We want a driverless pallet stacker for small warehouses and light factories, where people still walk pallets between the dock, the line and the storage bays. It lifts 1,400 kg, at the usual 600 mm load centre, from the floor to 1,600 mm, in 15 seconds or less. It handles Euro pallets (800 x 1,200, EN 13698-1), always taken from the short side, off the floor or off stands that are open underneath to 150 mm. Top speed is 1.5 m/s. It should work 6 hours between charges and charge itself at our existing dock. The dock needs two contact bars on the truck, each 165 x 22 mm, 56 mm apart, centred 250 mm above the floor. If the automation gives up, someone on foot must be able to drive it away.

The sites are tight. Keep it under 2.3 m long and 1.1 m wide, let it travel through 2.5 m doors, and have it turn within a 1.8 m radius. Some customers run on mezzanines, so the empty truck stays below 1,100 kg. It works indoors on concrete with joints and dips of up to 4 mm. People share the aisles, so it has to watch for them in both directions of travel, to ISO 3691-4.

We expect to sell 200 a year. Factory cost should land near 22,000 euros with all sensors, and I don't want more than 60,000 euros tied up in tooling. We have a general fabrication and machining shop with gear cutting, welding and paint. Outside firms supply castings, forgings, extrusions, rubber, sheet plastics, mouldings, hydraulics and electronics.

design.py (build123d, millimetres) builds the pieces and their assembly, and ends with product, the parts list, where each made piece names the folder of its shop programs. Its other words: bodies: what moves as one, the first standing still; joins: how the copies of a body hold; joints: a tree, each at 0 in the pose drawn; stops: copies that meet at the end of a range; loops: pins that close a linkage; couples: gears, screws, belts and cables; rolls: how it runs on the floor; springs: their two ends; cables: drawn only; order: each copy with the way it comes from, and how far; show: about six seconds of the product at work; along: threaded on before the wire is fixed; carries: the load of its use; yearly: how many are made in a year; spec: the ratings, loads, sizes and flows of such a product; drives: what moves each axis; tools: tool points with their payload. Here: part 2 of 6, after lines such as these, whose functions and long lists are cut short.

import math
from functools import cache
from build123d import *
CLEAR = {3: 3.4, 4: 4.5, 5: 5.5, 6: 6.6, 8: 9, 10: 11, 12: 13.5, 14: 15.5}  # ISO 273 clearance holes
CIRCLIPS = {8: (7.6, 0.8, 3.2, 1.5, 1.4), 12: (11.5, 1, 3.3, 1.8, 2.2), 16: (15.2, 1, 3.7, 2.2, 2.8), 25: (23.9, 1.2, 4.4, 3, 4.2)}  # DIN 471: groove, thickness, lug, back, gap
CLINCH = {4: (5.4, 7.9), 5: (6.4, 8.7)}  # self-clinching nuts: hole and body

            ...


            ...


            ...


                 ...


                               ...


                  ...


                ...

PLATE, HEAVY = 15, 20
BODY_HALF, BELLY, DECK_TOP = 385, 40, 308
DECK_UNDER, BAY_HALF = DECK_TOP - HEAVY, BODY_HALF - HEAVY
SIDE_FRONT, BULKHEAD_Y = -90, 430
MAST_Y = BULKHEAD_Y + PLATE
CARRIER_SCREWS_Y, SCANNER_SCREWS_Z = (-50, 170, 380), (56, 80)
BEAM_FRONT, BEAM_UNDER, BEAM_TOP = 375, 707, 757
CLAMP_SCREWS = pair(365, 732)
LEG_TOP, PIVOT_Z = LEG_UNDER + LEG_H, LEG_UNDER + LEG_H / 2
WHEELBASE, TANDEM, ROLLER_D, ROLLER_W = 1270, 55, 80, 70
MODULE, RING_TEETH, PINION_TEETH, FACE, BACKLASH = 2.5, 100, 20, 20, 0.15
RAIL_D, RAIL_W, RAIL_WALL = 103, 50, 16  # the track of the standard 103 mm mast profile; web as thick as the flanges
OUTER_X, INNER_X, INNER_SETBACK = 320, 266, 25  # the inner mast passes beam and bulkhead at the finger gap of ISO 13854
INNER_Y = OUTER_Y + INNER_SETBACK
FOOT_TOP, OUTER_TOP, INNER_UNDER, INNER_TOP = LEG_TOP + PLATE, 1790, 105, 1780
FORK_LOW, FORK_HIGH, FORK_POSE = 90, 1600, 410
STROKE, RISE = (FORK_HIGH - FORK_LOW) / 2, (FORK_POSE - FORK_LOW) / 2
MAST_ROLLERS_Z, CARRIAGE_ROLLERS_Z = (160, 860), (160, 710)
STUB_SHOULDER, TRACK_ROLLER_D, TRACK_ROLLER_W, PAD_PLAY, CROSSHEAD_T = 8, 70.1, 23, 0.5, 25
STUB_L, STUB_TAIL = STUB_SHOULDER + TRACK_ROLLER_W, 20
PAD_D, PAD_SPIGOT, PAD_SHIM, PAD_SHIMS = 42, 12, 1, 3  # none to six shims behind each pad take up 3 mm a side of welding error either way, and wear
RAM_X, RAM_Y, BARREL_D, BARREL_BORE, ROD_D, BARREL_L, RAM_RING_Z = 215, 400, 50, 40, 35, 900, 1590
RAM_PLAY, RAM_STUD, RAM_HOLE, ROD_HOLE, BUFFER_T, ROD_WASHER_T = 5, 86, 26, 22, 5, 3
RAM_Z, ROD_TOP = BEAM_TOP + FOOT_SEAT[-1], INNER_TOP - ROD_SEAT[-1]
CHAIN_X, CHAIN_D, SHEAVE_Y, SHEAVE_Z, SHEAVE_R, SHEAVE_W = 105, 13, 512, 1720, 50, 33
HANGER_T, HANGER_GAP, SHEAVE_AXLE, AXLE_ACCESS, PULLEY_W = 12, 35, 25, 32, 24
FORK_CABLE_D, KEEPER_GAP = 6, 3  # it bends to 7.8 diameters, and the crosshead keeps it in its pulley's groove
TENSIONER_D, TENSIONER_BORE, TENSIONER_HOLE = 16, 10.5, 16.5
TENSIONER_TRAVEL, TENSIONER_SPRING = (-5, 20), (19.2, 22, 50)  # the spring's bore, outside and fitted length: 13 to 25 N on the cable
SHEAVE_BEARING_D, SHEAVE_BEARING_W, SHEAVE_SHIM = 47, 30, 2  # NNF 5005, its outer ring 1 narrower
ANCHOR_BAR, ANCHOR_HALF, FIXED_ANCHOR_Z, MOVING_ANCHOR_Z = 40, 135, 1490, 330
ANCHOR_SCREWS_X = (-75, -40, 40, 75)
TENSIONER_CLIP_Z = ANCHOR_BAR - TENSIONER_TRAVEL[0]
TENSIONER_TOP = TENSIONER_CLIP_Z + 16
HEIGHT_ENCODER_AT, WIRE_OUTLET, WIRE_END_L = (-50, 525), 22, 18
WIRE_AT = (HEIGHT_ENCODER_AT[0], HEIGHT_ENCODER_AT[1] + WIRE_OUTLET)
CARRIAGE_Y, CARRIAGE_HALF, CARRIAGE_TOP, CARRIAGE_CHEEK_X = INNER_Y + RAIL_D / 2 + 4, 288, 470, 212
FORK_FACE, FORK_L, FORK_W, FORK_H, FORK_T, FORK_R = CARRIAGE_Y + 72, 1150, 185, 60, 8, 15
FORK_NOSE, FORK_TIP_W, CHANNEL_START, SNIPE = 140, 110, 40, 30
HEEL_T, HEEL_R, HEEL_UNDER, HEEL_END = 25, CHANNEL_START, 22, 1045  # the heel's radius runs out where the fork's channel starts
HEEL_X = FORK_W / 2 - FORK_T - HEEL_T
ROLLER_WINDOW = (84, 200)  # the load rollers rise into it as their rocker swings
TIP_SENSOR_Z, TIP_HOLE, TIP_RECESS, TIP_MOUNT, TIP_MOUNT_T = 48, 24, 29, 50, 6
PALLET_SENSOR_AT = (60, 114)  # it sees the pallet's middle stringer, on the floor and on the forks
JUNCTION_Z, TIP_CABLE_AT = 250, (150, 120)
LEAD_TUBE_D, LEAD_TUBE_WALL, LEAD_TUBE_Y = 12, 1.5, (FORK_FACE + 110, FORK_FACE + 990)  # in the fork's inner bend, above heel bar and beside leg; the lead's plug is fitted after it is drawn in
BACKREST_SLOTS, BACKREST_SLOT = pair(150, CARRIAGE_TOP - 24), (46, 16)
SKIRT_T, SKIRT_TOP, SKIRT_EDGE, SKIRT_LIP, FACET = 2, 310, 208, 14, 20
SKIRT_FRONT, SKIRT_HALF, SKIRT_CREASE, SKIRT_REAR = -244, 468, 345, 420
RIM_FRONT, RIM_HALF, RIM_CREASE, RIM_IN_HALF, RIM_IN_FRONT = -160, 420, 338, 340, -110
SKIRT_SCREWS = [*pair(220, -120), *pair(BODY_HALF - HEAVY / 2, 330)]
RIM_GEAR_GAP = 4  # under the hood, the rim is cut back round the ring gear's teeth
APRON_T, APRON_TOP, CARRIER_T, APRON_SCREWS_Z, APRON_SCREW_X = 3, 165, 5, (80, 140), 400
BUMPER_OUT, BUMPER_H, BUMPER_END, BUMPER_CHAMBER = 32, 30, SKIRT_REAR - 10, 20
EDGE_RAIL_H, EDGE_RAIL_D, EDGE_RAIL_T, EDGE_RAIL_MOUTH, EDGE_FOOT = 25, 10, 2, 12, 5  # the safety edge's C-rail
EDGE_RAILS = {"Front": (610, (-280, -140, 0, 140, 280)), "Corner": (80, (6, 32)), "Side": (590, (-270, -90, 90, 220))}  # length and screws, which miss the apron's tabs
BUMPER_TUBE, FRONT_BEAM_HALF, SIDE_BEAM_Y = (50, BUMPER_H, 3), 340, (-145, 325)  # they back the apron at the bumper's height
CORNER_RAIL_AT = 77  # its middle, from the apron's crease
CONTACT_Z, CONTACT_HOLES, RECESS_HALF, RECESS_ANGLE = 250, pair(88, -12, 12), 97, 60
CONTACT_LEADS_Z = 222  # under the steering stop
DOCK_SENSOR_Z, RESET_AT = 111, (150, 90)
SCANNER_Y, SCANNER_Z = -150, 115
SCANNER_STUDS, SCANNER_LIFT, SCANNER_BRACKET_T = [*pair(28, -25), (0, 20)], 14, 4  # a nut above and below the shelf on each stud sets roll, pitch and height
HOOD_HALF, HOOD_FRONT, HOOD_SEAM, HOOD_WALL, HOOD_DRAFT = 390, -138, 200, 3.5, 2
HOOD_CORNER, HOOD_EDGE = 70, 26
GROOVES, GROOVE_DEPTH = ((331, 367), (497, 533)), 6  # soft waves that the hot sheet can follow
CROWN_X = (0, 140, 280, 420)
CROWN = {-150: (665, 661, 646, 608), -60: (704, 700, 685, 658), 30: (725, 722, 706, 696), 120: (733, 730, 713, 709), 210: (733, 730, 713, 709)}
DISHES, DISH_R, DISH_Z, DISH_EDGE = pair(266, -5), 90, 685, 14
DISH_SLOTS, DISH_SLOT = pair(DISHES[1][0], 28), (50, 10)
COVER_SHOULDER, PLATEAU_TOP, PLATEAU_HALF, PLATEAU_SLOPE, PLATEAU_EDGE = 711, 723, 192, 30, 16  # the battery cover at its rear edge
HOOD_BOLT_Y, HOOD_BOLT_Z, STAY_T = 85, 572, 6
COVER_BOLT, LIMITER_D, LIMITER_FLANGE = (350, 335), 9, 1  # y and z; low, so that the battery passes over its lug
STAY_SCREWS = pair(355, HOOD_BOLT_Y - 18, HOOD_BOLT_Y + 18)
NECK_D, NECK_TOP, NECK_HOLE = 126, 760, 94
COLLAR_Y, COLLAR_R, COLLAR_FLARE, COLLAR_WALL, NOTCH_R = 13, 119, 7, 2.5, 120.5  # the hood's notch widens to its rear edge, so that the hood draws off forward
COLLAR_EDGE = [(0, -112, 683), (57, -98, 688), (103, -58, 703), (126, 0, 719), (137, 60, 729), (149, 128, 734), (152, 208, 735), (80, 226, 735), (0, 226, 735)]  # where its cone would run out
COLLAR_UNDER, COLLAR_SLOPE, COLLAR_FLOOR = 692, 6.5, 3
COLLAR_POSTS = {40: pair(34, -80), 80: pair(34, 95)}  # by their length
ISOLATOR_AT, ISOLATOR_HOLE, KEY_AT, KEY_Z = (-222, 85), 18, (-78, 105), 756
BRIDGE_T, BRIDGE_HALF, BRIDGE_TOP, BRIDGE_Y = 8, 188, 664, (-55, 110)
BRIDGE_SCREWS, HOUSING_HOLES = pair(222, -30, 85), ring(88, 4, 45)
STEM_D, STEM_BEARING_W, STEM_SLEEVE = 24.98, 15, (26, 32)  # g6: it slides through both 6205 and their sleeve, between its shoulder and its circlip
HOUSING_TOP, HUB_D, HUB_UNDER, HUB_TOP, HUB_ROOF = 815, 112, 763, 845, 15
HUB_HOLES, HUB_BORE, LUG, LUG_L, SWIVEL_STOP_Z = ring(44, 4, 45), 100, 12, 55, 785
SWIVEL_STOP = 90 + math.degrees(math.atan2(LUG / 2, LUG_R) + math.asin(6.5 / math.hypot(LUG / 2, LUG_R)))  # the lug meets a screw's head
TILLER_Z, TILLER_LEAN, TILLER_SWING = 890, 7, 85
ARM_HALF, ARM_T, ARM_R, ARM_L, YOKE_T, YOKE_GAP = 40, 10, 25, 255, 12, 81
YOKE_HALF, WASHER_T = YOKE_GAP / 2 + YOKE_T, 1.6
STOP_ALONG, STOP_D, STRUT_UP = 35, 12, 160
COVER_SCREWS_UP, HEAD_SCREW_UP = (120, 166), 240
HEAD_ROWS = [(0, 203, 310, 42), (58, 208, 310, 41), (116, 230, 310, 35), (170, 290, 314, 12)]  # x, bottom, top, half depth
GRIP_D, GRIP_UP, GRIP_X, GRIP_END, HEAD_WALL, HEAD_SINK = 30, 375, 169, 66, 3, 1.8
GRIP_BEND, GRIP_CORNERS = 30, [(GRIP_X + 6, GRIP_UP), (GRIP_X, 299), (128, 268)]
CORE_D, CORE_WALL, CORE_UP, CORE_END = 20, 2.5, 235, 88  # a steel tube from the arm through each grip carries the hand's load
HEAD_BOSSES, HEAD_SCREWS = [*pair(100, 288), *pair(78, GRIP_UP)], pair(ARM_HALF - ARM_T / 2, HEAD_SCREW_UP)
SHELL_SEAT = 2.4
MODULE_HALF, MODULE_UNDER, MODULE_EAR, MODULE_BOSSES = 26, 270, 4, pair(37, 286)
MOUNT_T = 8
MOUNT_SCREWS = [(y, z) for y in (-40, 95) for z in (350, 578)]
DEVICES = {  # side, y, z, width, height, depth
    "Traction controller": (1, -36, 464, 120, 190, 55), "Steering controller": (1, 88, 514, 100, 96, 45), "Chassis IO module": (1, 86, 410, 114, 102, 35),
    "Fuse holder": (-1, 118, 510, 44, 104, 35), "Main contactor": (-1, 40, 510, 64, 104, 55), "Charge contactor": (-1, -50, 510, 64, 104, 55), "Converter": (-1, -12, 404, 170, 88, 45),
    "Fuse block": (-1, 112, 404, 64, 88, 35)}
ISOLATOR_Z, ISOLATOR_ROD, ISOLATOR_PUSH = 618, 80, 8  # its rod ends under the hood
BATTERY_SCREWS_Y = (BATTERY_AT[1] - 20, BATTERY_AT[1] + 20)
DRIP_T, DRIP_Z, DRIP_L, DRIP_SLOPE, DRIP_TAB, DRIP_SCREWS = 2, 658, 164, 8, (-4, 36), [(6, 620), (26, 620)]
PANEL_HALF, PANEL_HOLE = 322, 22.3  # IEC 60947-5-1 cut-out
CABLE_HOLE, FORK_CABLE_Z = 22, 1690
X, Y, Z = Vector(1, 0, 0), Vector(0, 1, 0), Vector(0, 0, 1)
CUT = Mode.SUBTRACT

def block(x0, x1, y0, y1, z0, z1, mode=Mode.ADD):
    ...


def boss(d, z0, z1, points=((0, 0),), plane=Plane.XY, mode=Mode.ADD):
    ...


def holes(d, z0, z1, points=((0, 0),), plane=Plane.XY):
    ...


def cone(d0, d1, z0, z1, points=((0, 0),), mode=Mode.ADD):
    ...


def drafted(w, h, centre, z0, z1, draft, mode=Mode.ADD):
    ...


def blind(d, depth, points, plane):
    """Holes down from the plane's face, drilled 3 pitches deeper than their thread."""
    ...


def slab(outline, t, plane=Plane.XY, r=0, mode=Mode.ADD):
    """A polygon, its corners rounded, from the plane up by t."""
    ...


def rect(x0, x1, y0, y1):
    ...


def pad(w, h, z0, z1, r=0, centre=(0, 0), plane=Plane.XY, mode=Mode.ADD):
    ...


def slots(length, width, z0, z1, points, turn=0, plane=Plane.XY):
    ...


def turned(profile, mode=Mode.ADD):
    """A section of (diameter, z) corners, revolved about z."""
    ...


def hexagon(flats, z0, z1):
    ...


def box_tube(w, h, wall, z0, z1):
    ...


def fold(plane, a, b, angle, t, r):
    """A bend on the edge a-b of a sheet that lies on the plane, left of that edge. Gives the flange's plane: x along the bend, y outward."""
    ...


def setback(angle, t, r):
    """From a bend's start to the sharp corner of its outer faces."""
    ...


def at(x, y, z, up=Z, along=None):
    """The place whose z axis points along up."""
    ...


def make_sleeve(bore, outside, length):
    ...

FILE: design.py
def make_crosshead():
    with BuildPart() as head:
        slab(both([(150, MAST_Y - 10), (RAM_X - 30, RAM_Y - 28), (INNER_X - 16, RAM_Y - 28), (INNER_X, MAST_Y - 10), (INNER_X, INNER_Y + RAIL_D / 2)]), CROSSHEAD_T, r=6)
        holes(ROD_HOLE, 0, CROSSHEAD_T, pair(RAM_X, RAM_Y))
    return head.part


def make_hanger():
    with BuildPart() as hanger:
        with BuildSketch():
            Circle(30)
            Polygon(*rect(-30, 30, 0, INNER_TOP - SHEAVE_Z), align=None)
        extrude(amount=HANGER_T)
        holes(SHEAVE_AXLE, 0, HANGER_T)
    return hanger.part


def make_sheave_axle():
    grip, d = CHAIN_X + HANGER_GAP / 2 + HANGER_T + SHEAVE_SHIM + 0.1, SHEAVE_AXLE - 0.04  # a shim ring under each circlip is chosen to suit the weldment
    with BuildPart() as axle:
        half = [(0, grip + 6), (d - 2, grip + 6), (d, grip + 5), (d, grip + 1.3), (23.9, grip + 1.3), (23.9, grip), (d, grip)]  # DIN 471 groove
        turned(half + [(dia, -z) for dia, z in reversed(half)])
    return axle.part


def make_pulley(bore, tread, rim, groove, width):
    with BuildPart() as pulley:
        half = [(bore, width / 2 - 0.5), (bore + 1, width / 2), (rim - 2, width / 2), (rim, width / 2 - 1), (rim, groove / 2), (tread, groove / 2)]
        turned(half + [(d, -z) for d, z in reversed(half)])
    return pulley.part


def make_sheave():
    seat, top = SHEAVE_BEARING_D - 0.02, SHEAVE_W / 2  # N7 seat, down to a shoulder
    with BuildPart() as sheave:
        add(make_pulley(SHEAVE_BEARING_D - 5, 2 * SHEAVE_R - CHAIN_D, 2 * SHEAVE_R + 6, 21, SHEAVE_W))
        turned([(0, (1 - SHEAVE_BEARING_W) / 2), (seat, (1 - SHEAVE_BEARING_W) / 2), (seat, top - 0.5), (seat + 1, top), (0, top)], CUT)
    return sheave.part


def make_cable_pulley(): return make_pulley(SHEAVE_AXLE + 0.15, 2 * SHEAVE_R - FORK_CABLE_D, 2 * (INNER_TOP - SHEAVE_Z - KEEPER_GAP), FORK_CABLE_D + 4, PULLEY_W)
def make_pulley_spacer(): return make_sleeve(26, 30, CHAIN_X - HANGER_GAP / 2 - HANGER_T - PULLEY_W / 2 - 0.5)


def make_roller_stub():
    with BuildPart() as stub:
        turned([(0, -9), (STUB_TAIL - 1.2, -9), (STUB_TAIL - 0.2, -8.5), (STUB_TAIL - 0.2, 0), (44, 0), (44, STUB_SHOULDER), (35.01, STUB_SHOULDER), (35.01, STUB_L - 1), (33, STUB_L),
                (17, STUB_L), (16, STUB_L - 0.5), (16, STUB_L - PAD_SPIGOT - 1), (0, STUB_L - PAD_SPIGOT - 1)])
    return stub.part


def make_thrust_pad():
    """Pressed home on its shims. It slides on the rail's web, and keeps the roller on its stub."""
    thick = OUTER_X - RAIL_WALL - INNER_X - STUB_L - PAD_SHIMS * PAD_SHIM - PAD_PLAY
    with BuildPart() as shoe:
        turned([(0, -PAD_SPIGOT), (14.5, -PAD_SPIGOT), (16.08, 1 - PAD_SPIGOT), (16.08, 0), (PAD_D, 0), (PAD_D, thick - 1), (PAD_D - 2, thick), (0, thick)])
    return shoe.part


def make_pad_shim(): return make_sleeve(16.5, PAD_D, PAD_SHIM)


def make_track_roller():
    with BuildPart() as roller:
        boss(TRACK_ROLLER_D, 0, TRACK_ROLLER_W)
        chamfer(roller.edges().filter_by(GeomType.CIRCLE), 2)
        holes(48.1, 0, TRACK_ROLLER_W)
    return roller.part


def make_ram_barrel():
    with BuildPart() as barrel:
        turned([(8, -RAM_STUD), (24, -RAM_STUD), (24, 0), (BARREL_D, 0), (BARREL_D, BARREL_L), (ROD_D + 8, BARREL_L), (ROD_D + 8, BARREL_L - 8), (ROD_D + 0.06, BARREL_L - 8),
                (ROD_D + 0.06, 80 + STROKE), (BARREL_BORE, 80 + STROKE), (BARREL_BORE, 45), (8, 45)])
    return barrel.part


def make_ram_rod():
    top = ROD_TOP - RAM_Z
    with BuildPart() as rod:
        turned([(0, 45), (BARREL_BORE - 0.1, 45), (BARREL_BORE - 0.1, 80), (ROD_D, 80), (ROD_D, top), (12, top), (12, top - 26), (0, top - 26)])
        holes(3, 45, 80, ring(BARREL_BORE, 4))  # oil passes the guide piston
    return rod.part


def make_ball_washer(bore, seat_bore, outside, seat_outside, r, high, together):
    """Its seat stands on z = 0."""
    with BuildPart() as washer:
        with Locations((0, 0, together - high + math.sqrt(r ** 2 - (bore / 2) ** 2))):
            Sphere(r)
        boss(outside, 0, together, mode=Mode.INTERSECT)
        holes(bore, 0, together)
    return washer.part


def make_ball_seat(bore, seat_bore, outside, seat_outside, r, high, together):
    """A cone of 120 degrees."""
    apex = together - high + math.sqrt(r ** 2 - (bore / 2) ** 2) - r / cos(30)
    low, top = (apex + d / 2 * tan(30) for d in (seat_bore, outside - 1))
    with BuildPart() as seat:
        turned([(seat_bore, 0), (seat_outside, 0), (seat_outside, top), (outside - 1, top), (seat_bore, low)])
    return seat.part


def anchor_bar(y):
    """Along x, its seat at y = 0; the anchors pass at y."""
    block(-ANCHOR_HALF, ANCHOR_HALF, 0, math.copysign(ANCHOR_BAR, y), 0, ANCHOR_BAR)
    holes(CLEAR[14], 0, ANCHOR_BAR, pair(CHAIN_X, y))


def make_fixed_anchor_bar():
    with BuildPart() as bar:
        anchor_bar(SHEAVE_Y - SHEAVE_R - MAST_Y)
        holes(TENSIONER_HOLE, 0, ANCHOR_BAR, [(0, SHEAVE_Y - SHEAVE_R - MAST_Y)])
        blind(12, 25, [(x, ANCHOR_BAR / 2) for x in ANCHOR_SCREWS_X], Plane.XZ)
    return bar.part


def make_moving_anchor_bar():
    with BuildPart() as bar:
        anchor_bar(SHEAVE_Y + SHEAVE_R - CARRIAGE_Y)
        holes(12, 0, ANCHOR_BAR, [(0, SHEAVE_Y + SHEAVE_R - CARRIAGE_Y)])  # M12 x 1.5 for the fork cable's gland
        blind(6, 12, [(WIRE_AT[0], CARRIAGE_Y - WIRE_AT[1])], Plane((0, 0, 0), X, -Z))  # for the height encoder's wire
    return bar.part


def make_cable_tensioner():
    """Slides in the fixed anchor bar, whose underside is z = 0. The fork cable is clamped in its top, and the spring on its flange draws it down."""
    groove, thick, *_ = CIRCLIPS[TENSIONER_D]
    bore, outside, fitted = TENSIONER_SPRING
    d, guide, stop, clip, top = TENSIONER_D, bore - 0.7, -TENSIONER_TRAVEL[1], TENSIONER_CLIP_Z, TENSIONER_TOP
    with BuildPart() as tensioner:
        turned([(TENSIONER_BORE, -fitted - 3), (outside + 2, -fitted - 3), (outside + 2, -fitted), (guide, -fitted), (guide, stop), (d, stop),
                (d, clip), (groove, clip), (groove, clip + thick + 0.1), (d, clip + thick + 0.1), (d, top - 0.5), (d - 1, top), (TENSIONER_BORE, top)])  # DIN 471 groove
        holes(12, top - 11, top)  # M12 x 1.5 for the gland
    return tensioner.part


def make_wire_end():
    """Swaged on the height encoder's wire."""
    with BuildPart() as fitting:
        turned([(0, -9), (4.8, -9), (6, -8.4), (6, 0), (4, 0), (4, WIRE_END_L), (0, WIRE_END_L)])
        hexagon(10, 0, 6)
    return fitting.part


def make_chain_anchor():
    with BuildPart() as anchor:
        boss(14, -24, ANCHOR_BAR + 22)
        pad(26, 16, ANCHOR_BAR + 22, ANCHOR_BAR + 56, 3)
        block(-7, 7, -8, 8, ANCHOR_BAR + 34, ANCHOR_BAR + 56, CUT)
        boss(5, -15, 15, [(0, ANCHOR_BAR + 46)], Plane.YZ)
    return anchor.part


def make_height_encoder():
    with BuildPart() as encoder:
        pad(96, 40, 0, 4, 5)
        pad(58, 58, 4, 66, 8)
        boss(10, 66, 80, [(0, WIRE_OUTLET)])
        holes(CLEAR[6], 0, 4, pair(40, 0))
    return encoder.part


# ---------------------------------------------------------------- carriage and forks

def make_carriage_plate():
    with BuildPart() as plate:
        slab(both([(CARRIAGE_HALF, LEG_TOP), (CARRIAGE_HALF, CARRIAGE_TOP - 30), (CARRIAGE_HALF - 30, CARRIAGE_TOP)]), PLATE)
        holes(18.5, 0, PLATE, [PALLET_SENSOR_AT])
        holes(CABLE_HOLE, 0, PLATE, pair(*TIP_CABLE_AT))
        holes(5, 0, PLATE, pair(42, JUNCTION_Z))
        slots(*BACKREST_SLOT, 0, PLATE, BACKREST_SLOTS)
    return plate.part


def make_carriage_cheek():
    low, high = CARRIAGE_ROLLERS_Z
    with BuildPart() as cheek:
        slab([(CARRIAGE_Y, low - 55), (CARRIAGE_Y, CARRIAGE_TOP), (INNER_Y + 22, high + 34), (INNER_Y - 22, high + 34), (INNER_Y - 33, high + 20), (INNER_Y - 33, low - 25), (INNER_Y - 15, low - 55)], HEAVY)
        holes(STUB_TAIL, 0, HEAVY, [(INNER_Y, z) for z in CARRIAGE_ROLLERS_Z])
    return cheek.part


def make_heel_bar():
    """At full depth round the heel's radius; further on it steps under the fork's bend and lies along its web.
    The fork's tongue is welded to it from below, clear of the radius."""
    back, step, low = CARRIAGE_Y + PLATE, FORK_FACE + CHANNEL_START, FORK_LOW - FORK_T - FORK_R
    with BuildPart() as heel:
        with BuildSketch() as sketch:
            Polygon((back, HEEL_UNDER), (FORK_FACE + 240, HEEL_UNDER), (HEEL_END, low - 22), (HEEL_END, low), (step, low), (step, FORK_LOW), (FORK_FACE, FORK_LOW),
                    (FORK_FACE, 300), (back + 22, CARRIAGE_TOP - 40), (back, CARRIAGE_TOP - 40), align=None)
            fillet(sketch.vertices().sort_by_distance((FORK_FACE, FORK_LOW))[0], HEEL_R)
        extrude(amount=HEEL_T)
    return heel.part


def make_fork():
    """The top of its heel is the origin. Its tongue runs back between the heel bars to the carriage plate; the tip is folded down on three sides."""
    bend, root = FORK_R + FORK_T, CARRIAGE_Y + PLATE - FORK_FACE
    half, tip, knee, end, web = FORK_W / 2 - bend, FORK_TIP_W / 2 - bend, FORK_L - FORK_NOSE, FORK_L - bend, FORK_H - bend
    top, taper = Plane.XY.offset(-FORK_T), (Vector(tip, end) - Vector(half, knee))
    with BuildPart() as fork:
        slab(both([(HEEL_X - SNIPE, root), (HEEL_X, root + SNIPE), (HEEL_X, CHANNEL_START), (half, CHANNEL_START), (half, knee), (tip, end)]), FORK_T, top)
        pad(*ROLLER_WINDOW, -FORK_T, 0, 20, (0, WHEELBASE - FORK_FACE), mode=CUT)
        for side in (1, -1):
            mirrored = lambda *points: [(side * p[0], p[1]) for p in points][::side]
            flank = fold(top, *mirrored((half, CHANNEL_START), (half, knee)), -90, FORK_T, FORK_R)
            slab(rect((CHANNEL_START - knee) / 2, (knee - CHANNEL_START) / 2, 0, web), FORK_T, flank)
            start, stop = Vector(half, knee) + taper.normalized() * 6, Vector(tip, end) - taper.normalized() * 6
            nose = fold(top, *mirrored((start.X, start.Y), (stop.X, stop.Y)), -90, FORK_T, FORK_R)
            slab(rect(6 - taper.length / 2, taper.length / 2 - 6, 0, web), FORK_T, nose)
        face = fold(top, (tip, end), (-tip, end), -90, FORK_T, FORK_R)
        slab(rect(-tip, tip, 0, web), FORK_T, face)
        holes(TIP_HOLE, 0, FORK_T, [(0, FORK_LOW - bend - TIP_SENSOR_Z)], face)
    return fork.part


def make_lead_tube(): return make_sleeve(LEAD_TUBE_D - 2 * LEAD_TUBE_WALL, LEAD_TUBE_D, LEAD_TUBE_Y[1] - LEAD_TUBE_Y[0])


def make_tip_sensor_plate():
    with BuildPart() as plate:
        slab(rect(-TIP_MOUNT / 2, TIP_MOUNT / 2, FORK_LOW - FORK_T - TIP_MOUNT, FORK_LOW - FORK_T), TIP_MOUNT_T)
        holes(18.5, 0, TIP_MOUNT_T, [(0, TIP_SENSOR_Z)])
    return plate.part


def make_photocell():
    with BuildPart() as cell:
        turned([(0, 3), (21, 3), (23, 2), (23, 0), (18, 0), (18, -42), (12, -42), (12, -52), (0, -52)])
    return cell.part


def make_junction_box():
    with BuildPart() as box:
        pad(100, 30, 0, 4, 4)
        pad(66, 60, 0, 32, 6)
        holes(CLEAR[5], 0, 4, pair(42, 0))
    return box.part


# ---------------------------------------------------------------- skirt, apron and bumper

def skirt_plan(front, crease, half, out=0):
    """The right half of a faceted outline, moved outward by out: the crease and the side's corner."""
    return [(crease + out * tan(FACET / 2), front - out), (half + out, front + (half - crease) * tan(FACET) - out * tan(45 - FACET / 2))]


def skirt_faces():
    """Each sloped face's top edge and bottom edge, counter-clockwise from the left side."""
    top, low = ([(-x, y) for x, y in half[::-1]] + half for half in (skirt_plan(RIM_FRONT, RIM_CREASE, RIM_HALF) + [(RIM_HALF, SKIRT_REAR)],
                                                                     skirt_plan(SKIRT_FRONT, SKIRT_CREASE, SKIRT_HALF) + [(SKIRT_HALF, SKIRT_REAR)]))
    return [([Vector(*p, SKIRT_TOP) for p in top[k:k + 2]], [Vector(*p, SKIRT_EDGE) for p in low[k:k + 2]]) for k in range(5)]


def skirt_slope(top, low):
    """A face's outward direction in plan, and its angle down from the rim."""
    out = (top[1] - top[0]).normalized().cross(Z)
    return out, math.degrees(math.atan2(SKIRT_TOP - SKIRT_EDGE, (low[0] - top[0]).dot(out)))


def corner_lamp_place(side):
    top, low = skirt_faces()[2 + side]
    out, angle = skirt_slope(top, low)
    return Plane(sum(top + low, Vector()) / 4 - (top[1] - top[0]).normalized() * side * 6, top[1] - top[0], out * sin(angle) + Z * cos(angle))

def make_skirt():
    rim, r, gap = Plane.XY.offset(SKIRT_TOP - SKIRT_T), SKIRT_T, 0.4
    faces = [(top, low, *skirt_slope(top, low)) for top, low in skirt_faces()]
    reliefs = [0, *[gap + SKIRT_T * tan(turn / 2) for turn in (90 - FACET, FACET, FACET, 90 - FACET)], 0]  # at the lips' corners
    starts = [[p - out * setback(angle, SKIRT_T, r) for p in top] for top, low, out, angle in faces]
    corners = [starts[0][0], *[Axis(a[0], a[1] - a[0]).intersect(Axis(b[0], b[1] - b[0])) for a, b in zip(starts, starts[1:])], starts[-1][1]]
    with BuildPart() as skirt:
        slab([(p.X, p.Y) for p in corners] + both([(BODY_HALF + 1, SKIRT_REAR), (BODY_HALF + 1, BEAM_FRONT - 1), (RIM_IN_HALF, BEAM_FRONT - 1), (RIM_IN_HALF, RIM_IN_FRONT)]), SKIRT_T, rim)
        for k, (top, low, out, angle) in enumerate(faces):
            along = (top[1] - top[0]).normalized()
            a, b = corners[k] + along * gap * (k > 0), corners[k + 1] - along * gap * (k < 4)
            slope, half = fold(rim, (a.X, a.Y), (b.X, b.Y), -angle, SKIRT_T, r), (b - a).length / 2
            left, right = slope.to_local_coords(low[1]), slope.to_local_coords(low[0])
            x0, x1, y = left.X + reliefs[k + 1], right.X - reliefs[k], left.Y - setback(90 - angle, SKIRT_T, r)
            spans = [(x0, -150), (150, x1)] if k == 2 else [(x0, x1)]
            notch = [(150, y), (108, 18), (-108, 18), (-150, y)] if k == 2 else []  # for the charging contacts
            slab([(-half, 0), (half, 0), (x1, y), *notch, (x0, y)], SKIRT_T, slope)
            for u0, u1 in spans:
                lip = fold(slope, (u1, y), (u0, y), angle - 90, SKIRT_T, r)
                slab(rect((u0 - u1) / 2, (u1 - u0) / 2, 0, SKIRT_LIP - 1), SKIRT_T, lip)
        for side in (-1, 1):
            holes(10, -SKIRT_T, 0, plane=corner_lamp_place(side))
        holes(MODULE * (RING_TEETH + 2) + 2 * RIM_GEAR_GAP, 0, SKIRT_T, plane=rim)
        holes(CLEAR[6], 0, SKIRT_T, SKIRT_SCREWS, rim)
        holes(CLEAR[8], 0, SKIRT_T, STAY_SCREWS + [(HEAVY / 2 - BODY_HALF, y) for y in BATTERY_SCREWS_Y], rim)
    return skirt.part


def make_corner_lamp(side):
    with BuildPart() as lamp:
        slab([(side * x, y) for x, y in ((-36, -24), (4, -17), (8, -4), (31, 0), (30, 24), (-6, 24))][::side], 3, r=2)
        boss(9, -12, 0)
    return lamp.part


def make_recess_plate():
    """Behind the charging contacts; its wings line the skirt's notch."""
    t, under, top = APRON_T, SKIRT_EDGE - SKIRT_LIP, DECK_TOP - 4
    with BuildPart() as plate:
        slab(rect(-RECESS_HALF, RECESS_HALF, under, top), t)
        slab(rect(6 - RECESS_HALF, RECESS_HALF - 6, APRON_TOP - 5, under), t)  # guards the drive wheel
        for side in (1, -1):
            wing = fold(Plane.XY, *[(side * RECESS_HALF, under), (side * RECESS_HALF, top)][::side], RECESS_ANGLE, t, t)
            half = (top - under) / 2
            slab([(side * x, y) for x, y in ((half, 0), (half, 96), (half - 8, 96), (-half + 4, 8), (-half, 0))], t, wing)
        holes(CLINCH[5][0], 0, t, [(x, CONTACT_Z + z) for x, z in CONTACT_HOLES])
        holes(24, 0, t, pair(62, CONTACT_LEADS_Z))
    return plate.part


def make_contact_block():
    with BuildPart() as insulator:
        pad(190, 84, 0, 28, 5)
        holes(CLEAR[5], 0, 28, CONTACT_HOLES)
        holes(10, 20, 28, CONTACT_HOLES)
    return insulator.part


def make_contact(length, width):
    with BuildPart() as contact:
        pad(length, width, 0, 4, 2)
        chamfer(contact.edges().group_by(Axis.Z)[-1], 1)
    return contact.part


def apron_tab_places():
    """On the apron's outer face at floor level, z outward and y up."""
    facet = [at(side * APRON_SCREW_X, SKIRT_FRONT + (APRON_SCREW_X - SKIRT_CREASE) * tan(FACET), 0, (side * sin(FACET), -cos(FACET), 0), (cos(FACET), side * sin(FACET), 0)) for side in (-1, 1)]
    return facet + [at(side * SKIRT_HALF, SKIRT_REAR - 50, 0, X * side, Y * side) for side in (-1, 1)]


def edge_rail_places():
    """Each rail's kind and its middle on the apron's outer face: z outward, x away from the front."""
    z, (u, v) = BELLY + BUMPER_H / 2, polar(CORNER_RAIL_AT, FACET)
    return [("Front", at(0, SKIRT_FRONT, z, -Y)),
            *[("Corner", at(side * (SKIRT_CREASE + u), SKIRT_FRONT + v, z, (side * sin(FACET), -cos(FACET), 0), (side * cos(FACET), sin(FACET), 0))) for side in (-1, 1)],
            *[("Side", at(side * SKIRT_HALF, BUMPER_END - EDGE_RAILS["Side"][0] / 2, z, X * side, Y)) for side in (-1, 1)]]


def edge_rail_screws():
    return [place * Pos(x, 0) for kind, place in edge_rail_places() for x in EDGE_RAILS[kind][1]]


def make_apron():
    t = r = APRON_T
    front, half = Plane((0, SKIRT_FRONT, (BELLY + APRON_TOP) / 2), X, Y), (APRON_TOP - BELLY) / 2
    first, second = setback(FACET, t, r), setback(90 - FACET, t, r)
    facet_l = (SKIRT_HALF - SKIRT_CREASE) / cos(FACET) - first - second
    side_l = SKIRT_REAR - skirt_plan(SKIRT_FRONT, SKIRT_CREASE, SKIRT_HALF)[1][1] - second
    with BuildPart() as apron:
        slab(rect(first - SKIRT_CREASE, SKIRT_CREASE - first, -half, half), t, front)
        for side in (1, -1):
            facet = fold(front, *[(side * (SKIRT_CREASE - first), y) for y in (-half, half)][::side], FACET, t, r)
            slab(rect(-half, half, 0, facet_l), t, facet)
            slab(rect(-half, half, 0, side_l), t, fold(facet, (half, facet_l), (-half, facet_l), 90 - FACET, t, r))
        for place in apron_tab_places():
            holes(CLEAR[6], -t, 0, [(0, z) for z in APRON_SCREWS_Z], Plane(place))
        for place in edge_rail_screws():
            holes(4, -t, 0, plane=Plane(place))
        face = Plane.XZ.offset(-SKIRT_FRONT)
        pad(59, 47, -t, 0, 4, (0, DOCK_SENSOR_Z), face, CUT)
        holes(CLEAR[4], -t, 0, pair(40, DOCK_SENSOR_Z), face)
        holes(PANEL_HOLE, -t, 0, [RESET_AT], face)
    return apron.part


def make_apron_tab():
    with BuildPart() as tab:
        slab(rect(-15, 15, BELLY, APRON_TOP - 10), 6)
        holes(6, 0, 6, [(0, z) for z in APRON_SCREWS_Z])
    return tab.part


def make_bumper_carrier():
    outer = skirt_plan(SKIRT_FRONT, SKIRT_CREASE, SKIRT_HALF)
    with BuildPart() as carrier:
        slab(both([*outer, (outer[1][0], SKIRT_REAR), (BAY_HALF - 6, SKIRT_REAR), (BAY_HALF - 6, -110), (300, -170)]), CARRIER_T, r=2 * APRON_T)
        holes(CLEAR[8], 0, CARRIER_T, pair(BODY_HALF - HEAVY / 2, *CARRIER_SCREWS_Y))
    return carrier.part


def make_bumper_beam(start, end, screws_at):
    """Along z; the apron bears on its face at +x, whose holes clear the tips of the rails' screws."""
    width, _, wall = BUMPER_TUBE
    with BuildPart() as beam:
        box_tube(*BUMPER_TUBE, start, end)
        holes(8, width / 2 - wall, width / 2, [(0, z) for z in screws_at if start < z < end], Plane.YZ)
    return beam.part


def make_front_beam(): return make_bumper_beam(-FRONT_BEAM_HALF, FRONT_BEAM_HALF, EDGE_RAILS["Front"][1])
def make_side_beam(): return make_bumper_beam(*SIDE_BEAM_Y, [BUMPER_END - EDGE_RAILS["Side"][0] / 2 + y for y in EDGE_RAILS["Side"][1]])


def edge_rail_section():
    """Across and out from the apron."""
    half, lip, t = EDGE_RAIL_H / 2, EDGE_RAIL_MOUTH / 2, EDGE_RAIL_T
    return both([(half, 0), (half, EDGE_RAIL_D), (lip, EDGE_RAIL_D), (lip, EDGE_RAIL_D - t), (half - t, EDGE_RAIL_D - t), (half - t, t)])


def make_edge_rail(kind):
    length, screws_x = EDGE_RAILS[kind]
    with BuildPart() as edge_rail:
        slab(edge_rail_section(), length, Plane.YZ.offset(-length / 2))
        holes(CLEAR[4], 0, EDGE_RAIL_T, [(x, 0) for x in screws_x])
    return edge_rail.part


def make_front_edge_rail(): return make_edge_rail("Front")
def make_corner_edge_rail(): return make_edge_rail("Corner")
def make_side_edge_rail(): return make_edge_rail("Side")


def make_bumper():
    """Its back bears on the rails, and its T-foot is snapped behind their lips."""
    crease, corner = skirt_plan(SKIRT_FRONT, SKIRT_CREASE, SKIRT_HALF, EDGE_FOOT)
    middle, neck, barb, lip = BUMPER_H / 2, EDGE_RAIL_MOUTH / 2 - 0.1, EDGE_RAIL_MOUTH / 2 + 1.5, EDGE_RAIL_D - EDGE_RAIL_T
    half = [(neck - 1, EDGE_FOOT), (barb, lip), (neck, lip), (neck, EDGE_RAIL_D), (middle, EDGE_RAIL_D), (middle, BUMPER_OUT)]
    with BuildPart() as bumper:
        with BuildSketch() as plan:
            Polygon(*both([crease, corner, (corner[0], BUMPER_END)]), align=None)
            fillet(plan.vertices().group_by(Axis.Y)[1], 20)
            fillet([v for v in plan.vertices() if abs(abs(v.X) - crease[0]) < 0.01], 200)
        path = Wire(plan.edges().sort_by(Axis.Y)[:-1])
        with BuildSketch(Plane.XZ.offset(-BUMPER_END)) as section:
            Polygon(*[(SKIRT_HALF + out, middle - across) for across, out in both(half)], align=None)
            fillet(section.vertices().group_by(Axis.X)[-1], 13)
            with Locations((SKIRT_HALF + BUMPER_CHAMBER, middle)):
                Circle(7, mode=CUT)  # switching chamber
        sweep(section.sketch, path)
    return bumper.part


def make_scanner_bracket():
    """Its shelf's top lies at z = 0, its seat on side plate or lug at y = 0."""
    t, half, shelf = SCANNER_BRACKET_T, 38, Plane.XY.offset(-SCANNER_BRACKET_T)
    with BuildPart() as bracket:
        slab(rect(-half, half, SCANNER_Y - SIDE_FRONT - 40, -2 * t), t, shelf)
        slab(rect(-half, half, 0, 50), t, fold(shelf, (half, -2 * t), (-half, -2 * t), -90, t, t))
        holes(CLEAR[5], -t, 0, [(x, SCANNER_Y - SIDE_FRONT + y) for x, y in SCANNER_STUDS])
        holes(CLEAR[8], 0, t, [(0, z - SCANNER_Z + SCANNER_LIFT) for z in SCANNER_SCREWS_Z], Plane.XZ)
    return bracket.part


def make_safety_scanner():
    with BuildPart() as scanner:
        pad(100, 100, 0, 48, 16)
        turned([(0, 48), (68, 48), (84, 78), (84, 84), (0, 84)])
        holes(5, 0, 10, SCANNER_STUDS)
    return scanner.part


def make_rear_scanner():
    """Its scan plane lies 70 from its foot."""
    with BuildPart() as scanner:
        pad(80, 80, 0, 55, 16)
        turned([(0, 55), (60, 55), (76, 85), (76, 95), (0, 95)])
        holes(5, 0, 10, SCANNER_STUDS)
    return scanner.part


def make_dock_sensor():
    with BuildPart() as sensor:
        pad(94, 56, -26, 0, 5)
        pad(58, 46, 0, APRON_T + 1, 4)
        holes(4, -9, 0, pair(40, 0))
    return sensor.part


# ---------------------------------------------------------------- hood

def hood_plan(z, wall, back, groove=0):
    """The outline at height z, wall inside the skin."""
    inset = wall + (z - SKIRT_TOP) * tan(HOOD_DRAFT)
    with BuildSketch(Plane.XY.offset(z)) as plan:
        Polygon(*rect(inset - HOOD_HALF, HOOD_HALF - inset, HOOD_FRONT + inset + groove, back), align=None)
        fillet(plan.vertices().group_by(Axis.Y)[0], HOOD_CORNER - inset)
    return plan.sketch


def crown_section(y, wall, crown=CROWN):
    """All that lies under a crown at its row y, wall inside the skin."""
    rows = list(crown)
    k = rows.index(y)
    before, after = rows[max(k - 1, 0)], rows[min(k + 1, len(rows) - 1)]
    tops = crown[y]
    across = [0, *[(tops[min(i + 1, 3)] - tops[i - 1]) / (CROWN_X[min(i + 1, 3)] - CROWN_X[i - 1]) for i in (1, 2, 3)]]
    half = [(x, z - wall * math.hypot(1, s, (b - a) / (after - before))) for x, z, s, a, b in zip(CROWN_X, tops, across, crown[before], crown[after])]
    points = [(-x, z) for x, z in half[:0:-1]] + half
    with BuildSketch(Plane.XZ.offset(-y)) as section:
        with BuildLine():
            Spline(*points)
            Polyline(points[-1], (CROWN_X[-1], 0), (-CROWN_X[-1], 0), points[0])
        make_face()
    return section.sketch


def groove_profile(low, high, wall):
    """A wave from low to high, as heights and depths, wall inside the skin."""
    waves = [(low + (high - low) * a / 360, GROOVE_DEPTH * (1 - cos(a)) / 2, math.atan(math.pi * GROOVE_DEPTH / (high - low) * sin(a))) for a in range(0, 361, 30)]
    return [(z - wall * math.sin(lean), depth + wall * (math.cos(lean) - 1)) for z, depth, lean in waves]


@cache
def hood_body(wall, back=HOOD_SEAM, under=SKIRT_TOP):
    """The hood as a solid, wall inside its skin."""
    levels = [under, *[z for groove in GROOVES for z in groove], NECK_TOP]
    with BuildPart() as body:
        for low, high in zip(levels, levels[1:]):
            loft([hood_plan(z, wall, back, depth) for z, depth in (groove_profile(low, high, wall) if (low, high) in GROOVES else ((low, 0), (high, 0)))])
        loft([crown_section(y, wall) for y in CROWN], mode=Mode.INTERSECT)
        top = max(body.faces().filter_by(lambda f: f.normal_at().Z > 0.7), key=lambda f: f.area)
        fillet(top.edges().filter_by(lambda e: e.center().Y < back - 1), HOOD_EDGE - wall)
        with Locations(*[Location((x, y, DISH_Z + DISH_R), (0, 0, 90)) for x, y in DISHES]):
            Sphere(DISH_R + wall, rotation=(90, 0, 0), mode=CUT)
        fillet([edge for dish in body.faces().filter_by(GeomType.SPHERE) for edge in dish.edges() if edge.bounding_box().size.X > DISH_R / 2 < edge.bounding_box().size.Y], DISH_EDGE - wall)
    return body.part


def hood_bolt_place(side, y=HOOD_BOLT_Y, z=HOOD_BOLT_Z):
    return at(side * (HOOD_HALF - (z - SKIRT_TOP) * tan(HOOD_DRAFT)), y, z, (side * cos(HOOD_DRAFT), 0, sin(HOOD_DRAFT)), Y)


def notch_corners(r, back):
    """The right flank of the collar's plan: where it leaves the round nose, and its rear end."""
    x, y = r * cos(COLLAR_FLARE), COLLAR_Y - r * sin(COLLAR_FLARE)
    return (x, y), (x + (back - y) * tan(COLLAR_FLARE), back)


def notch_plan(r, back, corner=0):
    (x, y), rear = notch_corners(r, back)
    with BuildSketch(Plane.XY.offset(670)) as plan:
        with BuildLine():
            ThreePointArc((-x, y), (0, COLLAR_Y - r), (x, y))
            Polyline((x, y), rear, (-rear[0], back), (-x, y))
        make_face()
        if corner:
            fillet(plan.vertices().group_by(Axis.Y)[-1], corner)
    return plan.sketch


def make_hood():
    with BuildPart() as hood:
        add(hood_body(0))
        add(hood_body(HOOD_WALL, HOOD_SEAM + 6, SKIRT_TOP - 6), mode=CUT)
        extrude(notch_plan(NOTCH_R, HOOD_SEAM + 10), amount=90, dir=Z, mode=CUT)
        holes(ISOLATOR_HOLE, 670, NECK_TOP, [ISOLATOR_AT])
        slots(*DISH_SLOT, 670, NECK_TOP, DISH_SLOTS)
        for side in (-1, 1):
            holes(LIMITER_D, -HOOD_WALL - 1, 1, plane=Plane(hood_bolt_place(side)))
    return hood.part


def cover_crown(y):
    """From the hood's last section the cover's top falls to a level shoulder."""
    share = (y - HOOD_SEAM) / (BEAM_FRONT - HOOD_SEAM)
    return [z + (COVER_SHOULDER - z) * share for z in CROWN[max(CROWN)]]


def plateau_flank(z, wall=0):
    return PLATEAU_HALF + (PLATEAU_TOP - z) / tan(PLATEAU_SLOPE) - wall / sin(PLATEAU_SLOPE), z


@cache
def cover_body(wall, front=HOOD_SEAM + 2, back=BEAM_FRONT - 1, under=SKIRT_TOP + 0.5):
    """The battery cover as a solid, wall inside its skin; a plateau rises out of its top toward the beam."""
    half = lambda z: HOOD_HALF - wall - (z - SKIRT_TOP) * tan(HOOD_DRAFT)
    crown, rear = {y: cover_crown(y) for y in (front, back)}, Plane.XZ.offset(-back)
    with BuildPart() as body:
        loft([crown_section(y, wall, crown) for y in crown])
        slab(both([(half(under), under), (half(NECK_TOP), NECK_TOP)]), back - front, rear, mode=Mode.INTERSECT)
        fillet(body.edges().filter_by(lambda e: front + 1 < e.center().Y < back - 1 and e.center().Z > HOOD_BOLT_Z), HOOD_EDGE - wall)
        with BuildSketch(rear) as plateau:
            Polygon(*both([plateau_flank(z, wall) for z in (COVER_SHOULDER - 12, PLATEAU_TOP - wall)]), align=None)
            fillet(plateau.vertices().group_by(Axis.Y)[-1], PLATEAU_EDGE - wall)
        extrude(plateau.sketch, amount=back - front, dir=-Y)
    return body.part


def make_battery_cover():
    with BuildPart() as cover:
        add(cover_body(0))
        add(cover_body(HOOD_WALL, HOOD_SEAM - 4, BEAM_FRONT + 5, SKIRT_TOP - 6), mode=CUT)
        for side in (-1, 1):
            holes(LIMITER_D, -HOOD_WALL - 1, 1, plane=Plane(hood_bolt_place(side, *COVER_BOLT)))
    return cover.part


def make_cover_lug():
    with BuildPart() as lug:
        slab(rect(-12, BEAM_FRONT - COVER_BOLT[0], -20, 20), STAY_T)
        holes(6, 0, STAY_T)
    return lug.part


def make_cover_clamp():
    """Lies over the battery cover's shoulders and plateau, which it keeps down and centred."""
    gap = 0.8
    with BuildPart() as clamp:
        slab(both([*[plateau_flank(z + gap, -gap) for z in (PLATEAU_TOP, COVER_SHOULDER)], (BODY_HALF, COVER_SHOULDER + gap), (BODY_HALF, BEAM_TOP)]), 5)
        holes(CLEAR[8], 0, 5, CLAMP_SCREWS)
    return clamp.part


def make_hood_stay():
    """The right-hand one, about the bolt's y: it leans with the hood's wall."""
    t, r, angle, foot = STAY_T, STAY_T, 90 + HOOD_DRAFT, Plane.XY.offset(SKIRT_TOP)
    edge = HOOD_HALF - HOOD_WALL / cos(HOOD_DRAFT) - setback(angle, t, r) - 0.02
    with BuildPart() as stay:
        slab(rect(RIM_IN_HALF, edge, -30, 30), t, foot)
        slab(both([(30, 0), (30, 30), (16, HOOD_BOLT_Z - SKIRT_TOP + 4)]), t, fold(foot, (edge, -30), (edge, 30), angle, t, r))
        holes(CLEAR[8], 0, t, [(x, y - HOOD_BOLT_Y) for x, y in STAY_SCREWS if x > 0], foot)
        holes(6, -HOOD_WALL - t - 1, 0, plane=Plane(Pos(0, -HOOD_BOLT_Y) * hood_bolt_place(1)))
    return stay.part


COLLAR_BASE = Plane(Pos(0, 0, COLLAR_UNDER) * Rot(COLLAR_SLOPE, 0, 0))


def collar_body(wall):
    """A cone up to the neck, cut to the collar's plan; wall inside its skin."""
    edge = [Vector(p) for p in COLLAR_EDGE + [(-x, y, z) for x, y, z in COLLAR_EDGE[-2:0:-1]]]
    outward = [Vector(p.X, p.Y).normalized() for p in edge]
    rim = [p - (out + Z) * wall for p, out in zip(edge, outward)]
    foot = [Vector(p.X, p.Y, 660 - wall) + out * 3 for p, out in zip(rim, outward)]
    neck = [out * (NECK_D / 2 - wall) + Z * (NECK_TOP - wall) for out in outward]
    with BuildPart() as body:
        add(Solid.make_loft([Wire([Edge.make_spline(points, periodic=True, parameters=list(range(len(edge) + 1)))]) for points in (foot, rim, neck)], ruled=True))
        extrude(notch_plan(COLLAR_R - wall, HOOD_SEAM + 1 - wall, 8 - wall), amount=100, dir=Z, taper=1, mode=Mode.INTERSECT)
    return body.part


def collar_outside():
    with BuildPart() as outside:
        add(collar_body(0))
        split(bisect_by=COLLAR_BASE)
        cone(45, 44, 735, KEY_Z, [KEY_AT])
        cone(PANEL_HOLE, PANEL_HOLE + 0.2, KEY_Z - 4, KEY_Z + 1, [KEY_AT], mode=CUT)
        cone(32, 33, KEY_Z, NECK_TOP, [KEY_AT], mode=CUT)
        cone(NECK_HOLE, NECK_HOLE + 0.2, NECK_TOP - 4, NECK_TOP + 1, mode=CUT)
        for length, points in COLLAR_POSTS.items():
            foot = BRIDGE_TOP + length
            cone(4.8, 5, foot, foot + COLLAR_FLOOR, points, mode=CUT)
            cone(10, 11.2, foot + COLLAR_FLOOR, foot + 36, points, mode=CUT)
    return outside.part


def collar_room():
    with BuildPart() as room:
        add(collar_body(COLLAR_WALL))
        cone(39.6, 39, 733, KEY_Z - 3, [KEY_AT])
        for length, points in COLLAR_POSTS.items():
            cone(14, 15.2, BRIDGE_TOP + length, BRIDGE_TOP + length + 36, points, mode=CUT)
    return room.part


def make_collar():
    with BuildPart() as collar:
        add(collar_outside())
        add(collar_room(), mode=CUT)
    return collar.part


# ---------------------------------------------------------------- tiller

def bridge_leg(side, top):
    """A leg from its foot on the deck up to top. Gives the leg's plane and half its width."""
    t, r, (y0, y1) = BRIDGE_T, 10, BRIDGE_Y
    foot, edge = Plane.XY.offset(DECK_TOP), side * (BRIDGE_HALF + r)
    slab(rect(*sorted((edge, edge + side * 44)), y0, y1), t, foot)
    leg = fold(foot, *[(edge, y1), (edge, y0)][::side], 90, t, r)
    slab(rect((y0 - y1) / 2, (y1 - y0) / 2, 0, top - DECK_TOP - r - t), t, leg)
    holes(6, side * BRIDGE_HALF, side * (BRIDGE_HALF - t), MOUNT_SCREWS, Plane.YZ)
    holes(CLEAR[10], 0, t, [(x, y) for x, y in BRIDGE_SCREWS if x * side > 0], foot)
    return leg, (y1 - y0) / 2


def make_bridge_leg():
    with BuildPart() as leg:
        bridge_leg(1, BRIDGE_TOP - BRIDGE_T)
    return leg.part


def make_tiller_bridge():
    """The left leg and the top; the right leg is welded under it."""
    t, r, top = BRIDGE_T, 10, Plane.XY.offset(BRIDGE_TOP - BRIDGE_T)
    with BuildPart() as bridge:
        leg, half = bridge_leg(-1, BRIDGE_TOP - r - t)
        rise = BRIDGE_TOP - DECK_TOP - 2 * (r + t)
        slab(rect(-half, half, 0, 2 * BRIDGE_HALF - r - t), t, fold(leg, (half, rise), (-half, rise), -90, t, r))
        holes(5, -BRIDGE_HALF, t - BRIDGE_HALF, [(ISOLATOR_AT[1] - 38, ISOLATOR_Z + dz) for dz in (-16, 12)] + DRIP_SCREWS, Plane.YZ)
        slab(rect(-48, 48, -92, BRIDGE_Y[0]), t, top)  # carries the collar's front posts
        holes(4, 0, t, [point for points in COLLAR_POSTS.values() for point in points], top)
        holes(52.4, 0, t, plane=top)
        holes(8, 0, t, HOUSING_HOLES, top)
        holes(4, 0, t, pair(40, 0), top)
    return bridge.part


def make_tiller_housing():
    top, deep, seat = HOUSING_TOP - BRIDGE_TOP, STEM_BEARING_W, 51.98  # N7 seat for 6205
    with BuildPart() as housing:
        turned([(53, 0), (104, 0), (104, 9), (103, 10), (70, 10), (70, top - 1), (68, top), (53, top), (seat, top - 0.5), (seat, top - deep), (45, top - deep), (45, deep), (seat, deep), (seat, 0.5)])
        holes(CLEAR[8], 0, 10, HOUSING_HOLES)
        for side in (-1, 1):
            holes(8, 20, 36, [(0, SWIVEL_STOP_Z - BRIDGE_TOP)], Plane.XZ.rotated((0, 0, side * SWIVEL_STOP)))
    return housing.part


def make_tiller_stem():
    """Hollow for the tiller's cable; z = 0 lies on the upper bearing."""
    groove, top = BRIDGE_TOP - HOUSING_TOP - 0.1, HUB_TOP - HUB_ROOF - HOUSING_TOP
    with BuildPart() as stem:
        turned([(12, groove - 34), (23, groove - 34), (STEM_D, groove - 33), (STEM_D, groove - 1.3), (23.9, groove - 1.3), (23.9, groove), (STEM_D, groove),  # DIN 471 groove
                (STEM_D, 0), (32, 0), (32, 3), (60, 3), (60, top), (24.95, top), (24.95, top + 5.5), (24, top + 6), (12, top + 6)])
        holes(6, 3, top, HUB_HOLES)
    return stem.part


def make_stem_sleeve():
    """Between the inner rings of the stem's bearings."""
    return make_sleeve(*STEM_SLEEVE, HOUSING_TOP - BRIDGE_TOP - 2 * STEM_BEARING_W)


def make_tiller_hub():
    top = HUB_TOP - HUB_UNDER
    with BuildPart() as hub:
        turned([(HUB_BORE, 0), (HUB_D - 2, 0), (HUB_D, 1), (HUB_D, top - 3), (HUB_D - 6, top), (25, top), (25, top - HUB_ROOF), (HUB_BORE, top - HUB_ROOF)])
        holes(CLEAR[6], top - HUB_ROOF, top, HUB_HOLES)
    return hub.part


def make_swivel_lug():
    with BuildPart() as lug:
        pad(LUG, LUG, -LUG_L, 0)
    return lug.part


def make_tiller_sensor():
    with BuildPart() as sensor:
        boss(62, -16, 0)
        pad(94, 16, -4, 0, 5)
        holes(36.06, -16, 0)
        holes(CLEAR[4], -4, 0, pair(40, 0))
    return sensor.part


def make_tiller_sensor_hub():
    with BuildPart() as hub:
        add(make_sleeve(25.04, 36, 22))
        holes(3, 0, 18, [(0, 4)], Plane.XZ)
    return hub.part


def on_arm(back, up, swing=0):
    """A point of the arm as (y, z) from its pivot, the arm swung down by swing."""
    lean = TILLER_LEAN - swing
    return up * sin(lean) + back * cos(lean), up * cos(lean) - back * sin(lean)


UP_STOP = on_arm(ARM_R + STOP_D / 2, STOP_ALONG)
STRUT_FOOT, STRUT_HEAD = on_arm(-ARM_R - STOP_D / 2, STOP_ALONG, TILLER_SWING), on_arm(0, STRUT_UP)  # the foot's sleeves are the lower stop
STRUT_L = math.dist(STRUT_FOOT, STRUT_HEAD)
ZONE_SWITCH = polar(50, 90 - TILLER_LEAN + TILLER_SWING / 2)  # the arm covers it from 12 to 73 degrees and leaves it bare at both stops, where the truck brakes


def make_yoke_cheek():
    foot = HUB_TOP - TILLER_Z
    with BuildPart() as cheek:
        with BuildSketch() as sketch:
            Polygon((-18, foot), (18, foot), (50, 5), (50, 46), (-37, 55), (-55, -12), (-55, -34), align=None)
            fillet(sketch.vertices().filter_by(lambda v: v.Y > foot + 1), 10)
        extrude(amount=YOKE_T)
        holes(16, 0, YOKE_T)
        holes(STOP_D, 0, YOKE_T, [UP_STOP, STRUT_FOOT])
        holes(8, 0, YOKE_T, [ZONE_SWITCH])
    return cheek.part


def make_grooved_pin(d, half):
    """Bright bar with a DIN 471 groove outside each of the cheeks, which lie half from its middle."""
    groove, thick, *_ = CIRCLIPS[d]
    near, far = half + 0.2, half + 0.3 + thick
    with BuildPart() as pin:
        end = [(0, far + 2.5), (d - 1, far + 2.5), (d, far + 2), (d, far), (groove, far), (groove, near), (d, near)]
        turned(end + [(dia, -z) for dia, z in reversed(end)])
    return pin.part


def make_tiller_pin(): return make_grooved_pin(16, YOKE_HALF)
def make_tiller_stop_pin(): return make_grooved_pin(STOP_D, YOKE_HALF)
def make_strut_foot_pin(): return make_grooved_pin(8, YOKE_HALF + WASHER_T)
def make_strut_head_pin(): return make_grooved_pin(8, ARM_HALF)


def make_arm_cheek():
    with BuildPart() as cheek:
        with BuildSketch():
            Circle(ARM_R)
            Polygon(*rect(-ARM_R, ARM_R, 0, ARM_L), align=None)
        extrude(amount=ARM_T)
        holes(18, 0, ARM_T)
        holes(8, 0, ARM_T, [(0, STRUT_UP)])
        blind(5, 10, [(up, 0) for up in COVER_SCREWS_UP], Plane((-ARM_R, 0, ARM_T / 2), Y, -X))
        blind(6, 14, [(HEAD_SCREW_UP, 0)], Plane((ARM_R, 0, ARM_T / 2), Y, X))
    return cheek.part


def make_arm_back():
    with BuildPart() as back:
        slab(rect(ARM_T - ARM_HALF, ARM_HALF - ARM_T, 50, ARM_L), 4)
    return back.part


def make_arm_cover():
    with BuildPart() as cover:
        slab(rect(-ARM_HALF - 4, ARM_HALF + 4, 112, 202), 2, r=3)
        holes(CLEAR[5], 0, 2, pair(ARM_HALF - ARM_T / 2, *COVER_SCREWS_UP))
    return cover.part


def make_strut_tube():
    """Gas spring, from its upper eye along +x."""
    with BuildPart() as tube:
        boss(16, -3, 3)
        block(0, 14, -5, 5, -3, 3)
        boss(18, 12, 112, plane=Plane.YZ)
        holes(8.06, 18, 112, plane=Plane.YZ)
        holes(14, 18, STRUT_L - 97, plane=Plane.YZ)
        holes(8.1, -3, 3)
    return tube.part


def make_strut_rod():
    with BuildPart() as rod:
        boss(16, -3, 3, [(STRUT_L, 0)])
        block(STRUT_L - 12, STRUT_L, -4, 4, -3, 3)
        boss(8, STRUT_L - 106, STRUT_L - 10, plane=Plane.YZ)
        boss(13.9, STRUT_L - 106, STRUT_L - 100, plane=Plane.YZ)
        holes(8.1, -3, 3, [(STRUT_L, 0)])
    return rod.part


@cache
def head_half(wall):
    """Half the head, wall inside its skin: y along the arm, z out from the parting. Its middle lies under the parting, which gives the draft."""
    rows = [(-x, *rest) for x, *rest in HEAD_ROWS[:0:-1]] + HEAD_ROWS
    with BuildPart() as half:
        for x, bottom, top, depth in rows:
            with BuildSketch(Plane((x * (1 - wall / rows[-1][0]), (bottom + top) / 2, -HEAD_SINK), Y, X)):
                Ellipse((top - bottom) / 2 - wall, depth - wall)
        loft()
        for side in (-1, 1):
            with BuildLine(Plane.XY.offset(-HEAD_SINK)) as path:
                FilletPolyline((side * 60, GRIP_UP), *[(side * x, up) for x, up in GRIP_CORNERS], radius=GRIP_BEND)
            with BuildSketch(Plane((side * 60, GRIP_UP, -HEAD_SINK), Y, X)) as grip:
                Circle(GRIP_D / 2 - wall)
            sweep(grip.sketch, path.line)
        drafted(2 * (GRIP_END + wall), 60, (0, GRIP_UP), -1, 30, -1.5, CUT)
        block(-200, 200, 150, 450, -60, 0, CUT)
    return half.part


def core_corners():
    """From the arm's cheek along the grip's own line."""
    top, outer, (x, up) = GRIP_CORNERS
    return [(ARM_HALF, CORE_UP), (x - (up - CORE_UP) * (outer[0] - x) / (outer[1] - up), CORE_UP), outer, top, (CORE_END, GRIP_UP)]


def make_grip_core():
    """The right-hand one; the left is the same, turned over. The shells close round it."""
    with BuildPart() as core:
        with BuildLine() as path:
            FilletPolyline(*core_corners(), radius=GRIP_BEND)
        with BuildSketch(Plane((ARM_HALF, CORE_UP, 0), Y, X)) as section:
            Circle(CORE_D / 2)
            Circle(CORE_D / 2 - CORE_WALL, mode=CUT)
        sweep(section.sketch, path.line)
    return core.part


def head_room(back):
    """What the core leaves open in a shell."""
    with BuildPart() as room:
        add(head_half(HEAD_WALL))
        drafted(2 * ARM_HALF + 1.6, 70, (0, ARM_L - 34), 0, ARM_R + 0.2, 1)
        for points, foot in ((HEAD_BOSSES, 0), (MODULE_BOSSES, MODULE_EAR)):
            cone(*((11.6, 13.2) if back else (7.2, 8.2)), foot, 45, points, mode=CUT)
        if back:
            cone(15.5, 16.3, ARM_R, 45, HEAD_SCREWS, mode=CUT)
        else:
            for points, foot, floor in ((HEAD_BOSSES[:2], 0, 24), (HEAD_BOSSES[2:], 0, 10), (MODULE_BOSSES, MODULE_EAR, 29)):
                cone(2.8, 2.8 - (floor - foot) / 55, foot, floor, points)
    return room.part

def head_outside(back):
    """A shell's outside with what the cavity cuts into it: the module's window, and in the back the screws' wells."""
    with BuildPart() as outside:
        add(head_half(0))
        drafted(2 * MODULE_HALF + 0.4, 60, (0, MODULE_UNDER + 29.8), -1, 45, -1, CUT)
        if back:
            for points, foot, floor, hole, well in ((HEAD_BOSSES, 0, SHELL_SEAT, 3.9, 7.6), (MODULE_BOSSES, MODULE_EAR, HEAD_WALL, 3.9, 7.6), (HEAD_SCREWS, ARM_R, HEAD_WALL, 8.05, 11.5)):
                cone(hole, hole + 0.1, foot, foot + floor, points, mode=CUT)
                cone(well, well + 1.4, foot + floor, 45, points, mode=CUT)
    return outside.part


def make_head_shell(back):
    with BuildPart() as shell:
        add(head_outside(back))
        add(head_room(back), mode=CUT)
    return shell.part


def make_head_front(): return make_head_shell(False)
def make_head_back(): return make_head_shell(True)


def make_tiller_module():
    with BuildPart() as module:
        slab([(-39, MODULE_UNDER), (32, MODULE_UNDER), (34, 425), (-32, 425), (-39, 340)], 2 * MODULE_HALF, Plane.YZ.offset(-MODULE_HALF))
        fillet(module.edges().filter_by(lambda e: abs(e.center().X) > 1 and MODULE_UNDER + 1 < e.center().Z < 424), 5)
        pad(90, 16, -MODULE_EAR, MODULE_EAR, 3, (0, MODULE_BOSSES[0][1]), Plane.XZ)  # ears, clamped between the shells
        holes(3.9, -MODULE_EAR, MODULE_EAR, MODULE_BOSSES, Plane.XZ)
    return module.part


def make_belly_button():
    with BuildPart() as button:
        pad(56, 72, 425, 448, 10, (0, 1))
        fillet(button.edges().group_by(Axis.Z)[-1], 9)
    return button.part


def make_throttle():
    """The right-hand one; the left is the same, turned over."""
    with BuildPart() as throttle:
        slab([(MODULE_HALF, 328), (52, 333), (56, 380), (65, 392), (65, 404), (MODULE_HALF, 406)], 48, Plane.XZ.offset(-24))
        fillet(throttle.edges().filter_by(lambda e: e.center().X > MODULE_HALF + 1), 4)
    return throttle.part


def make_tiller_display():
    with BuildPart() as display:
        pad(38, 20, 0, 1.5, 3)
    return display.part


# ---------------------------------------------------------------- electrics and hydraulics under the hood

def device_holes(name):
    side, y, z, width, height, depth = DEVICES[name]
    return [(x, dz) for x in ((0,) if width < 70 else (8 - width / 2, width / 2 - 8)) for dz in (7 - height / 2, height / 2 - 7)]


def device_place(name):
    side, y, z, *_ = DEVICES[name]
    return at(side * (BRIDGE_HALF + MOUNT_T), y, z, X * side, Y * side)
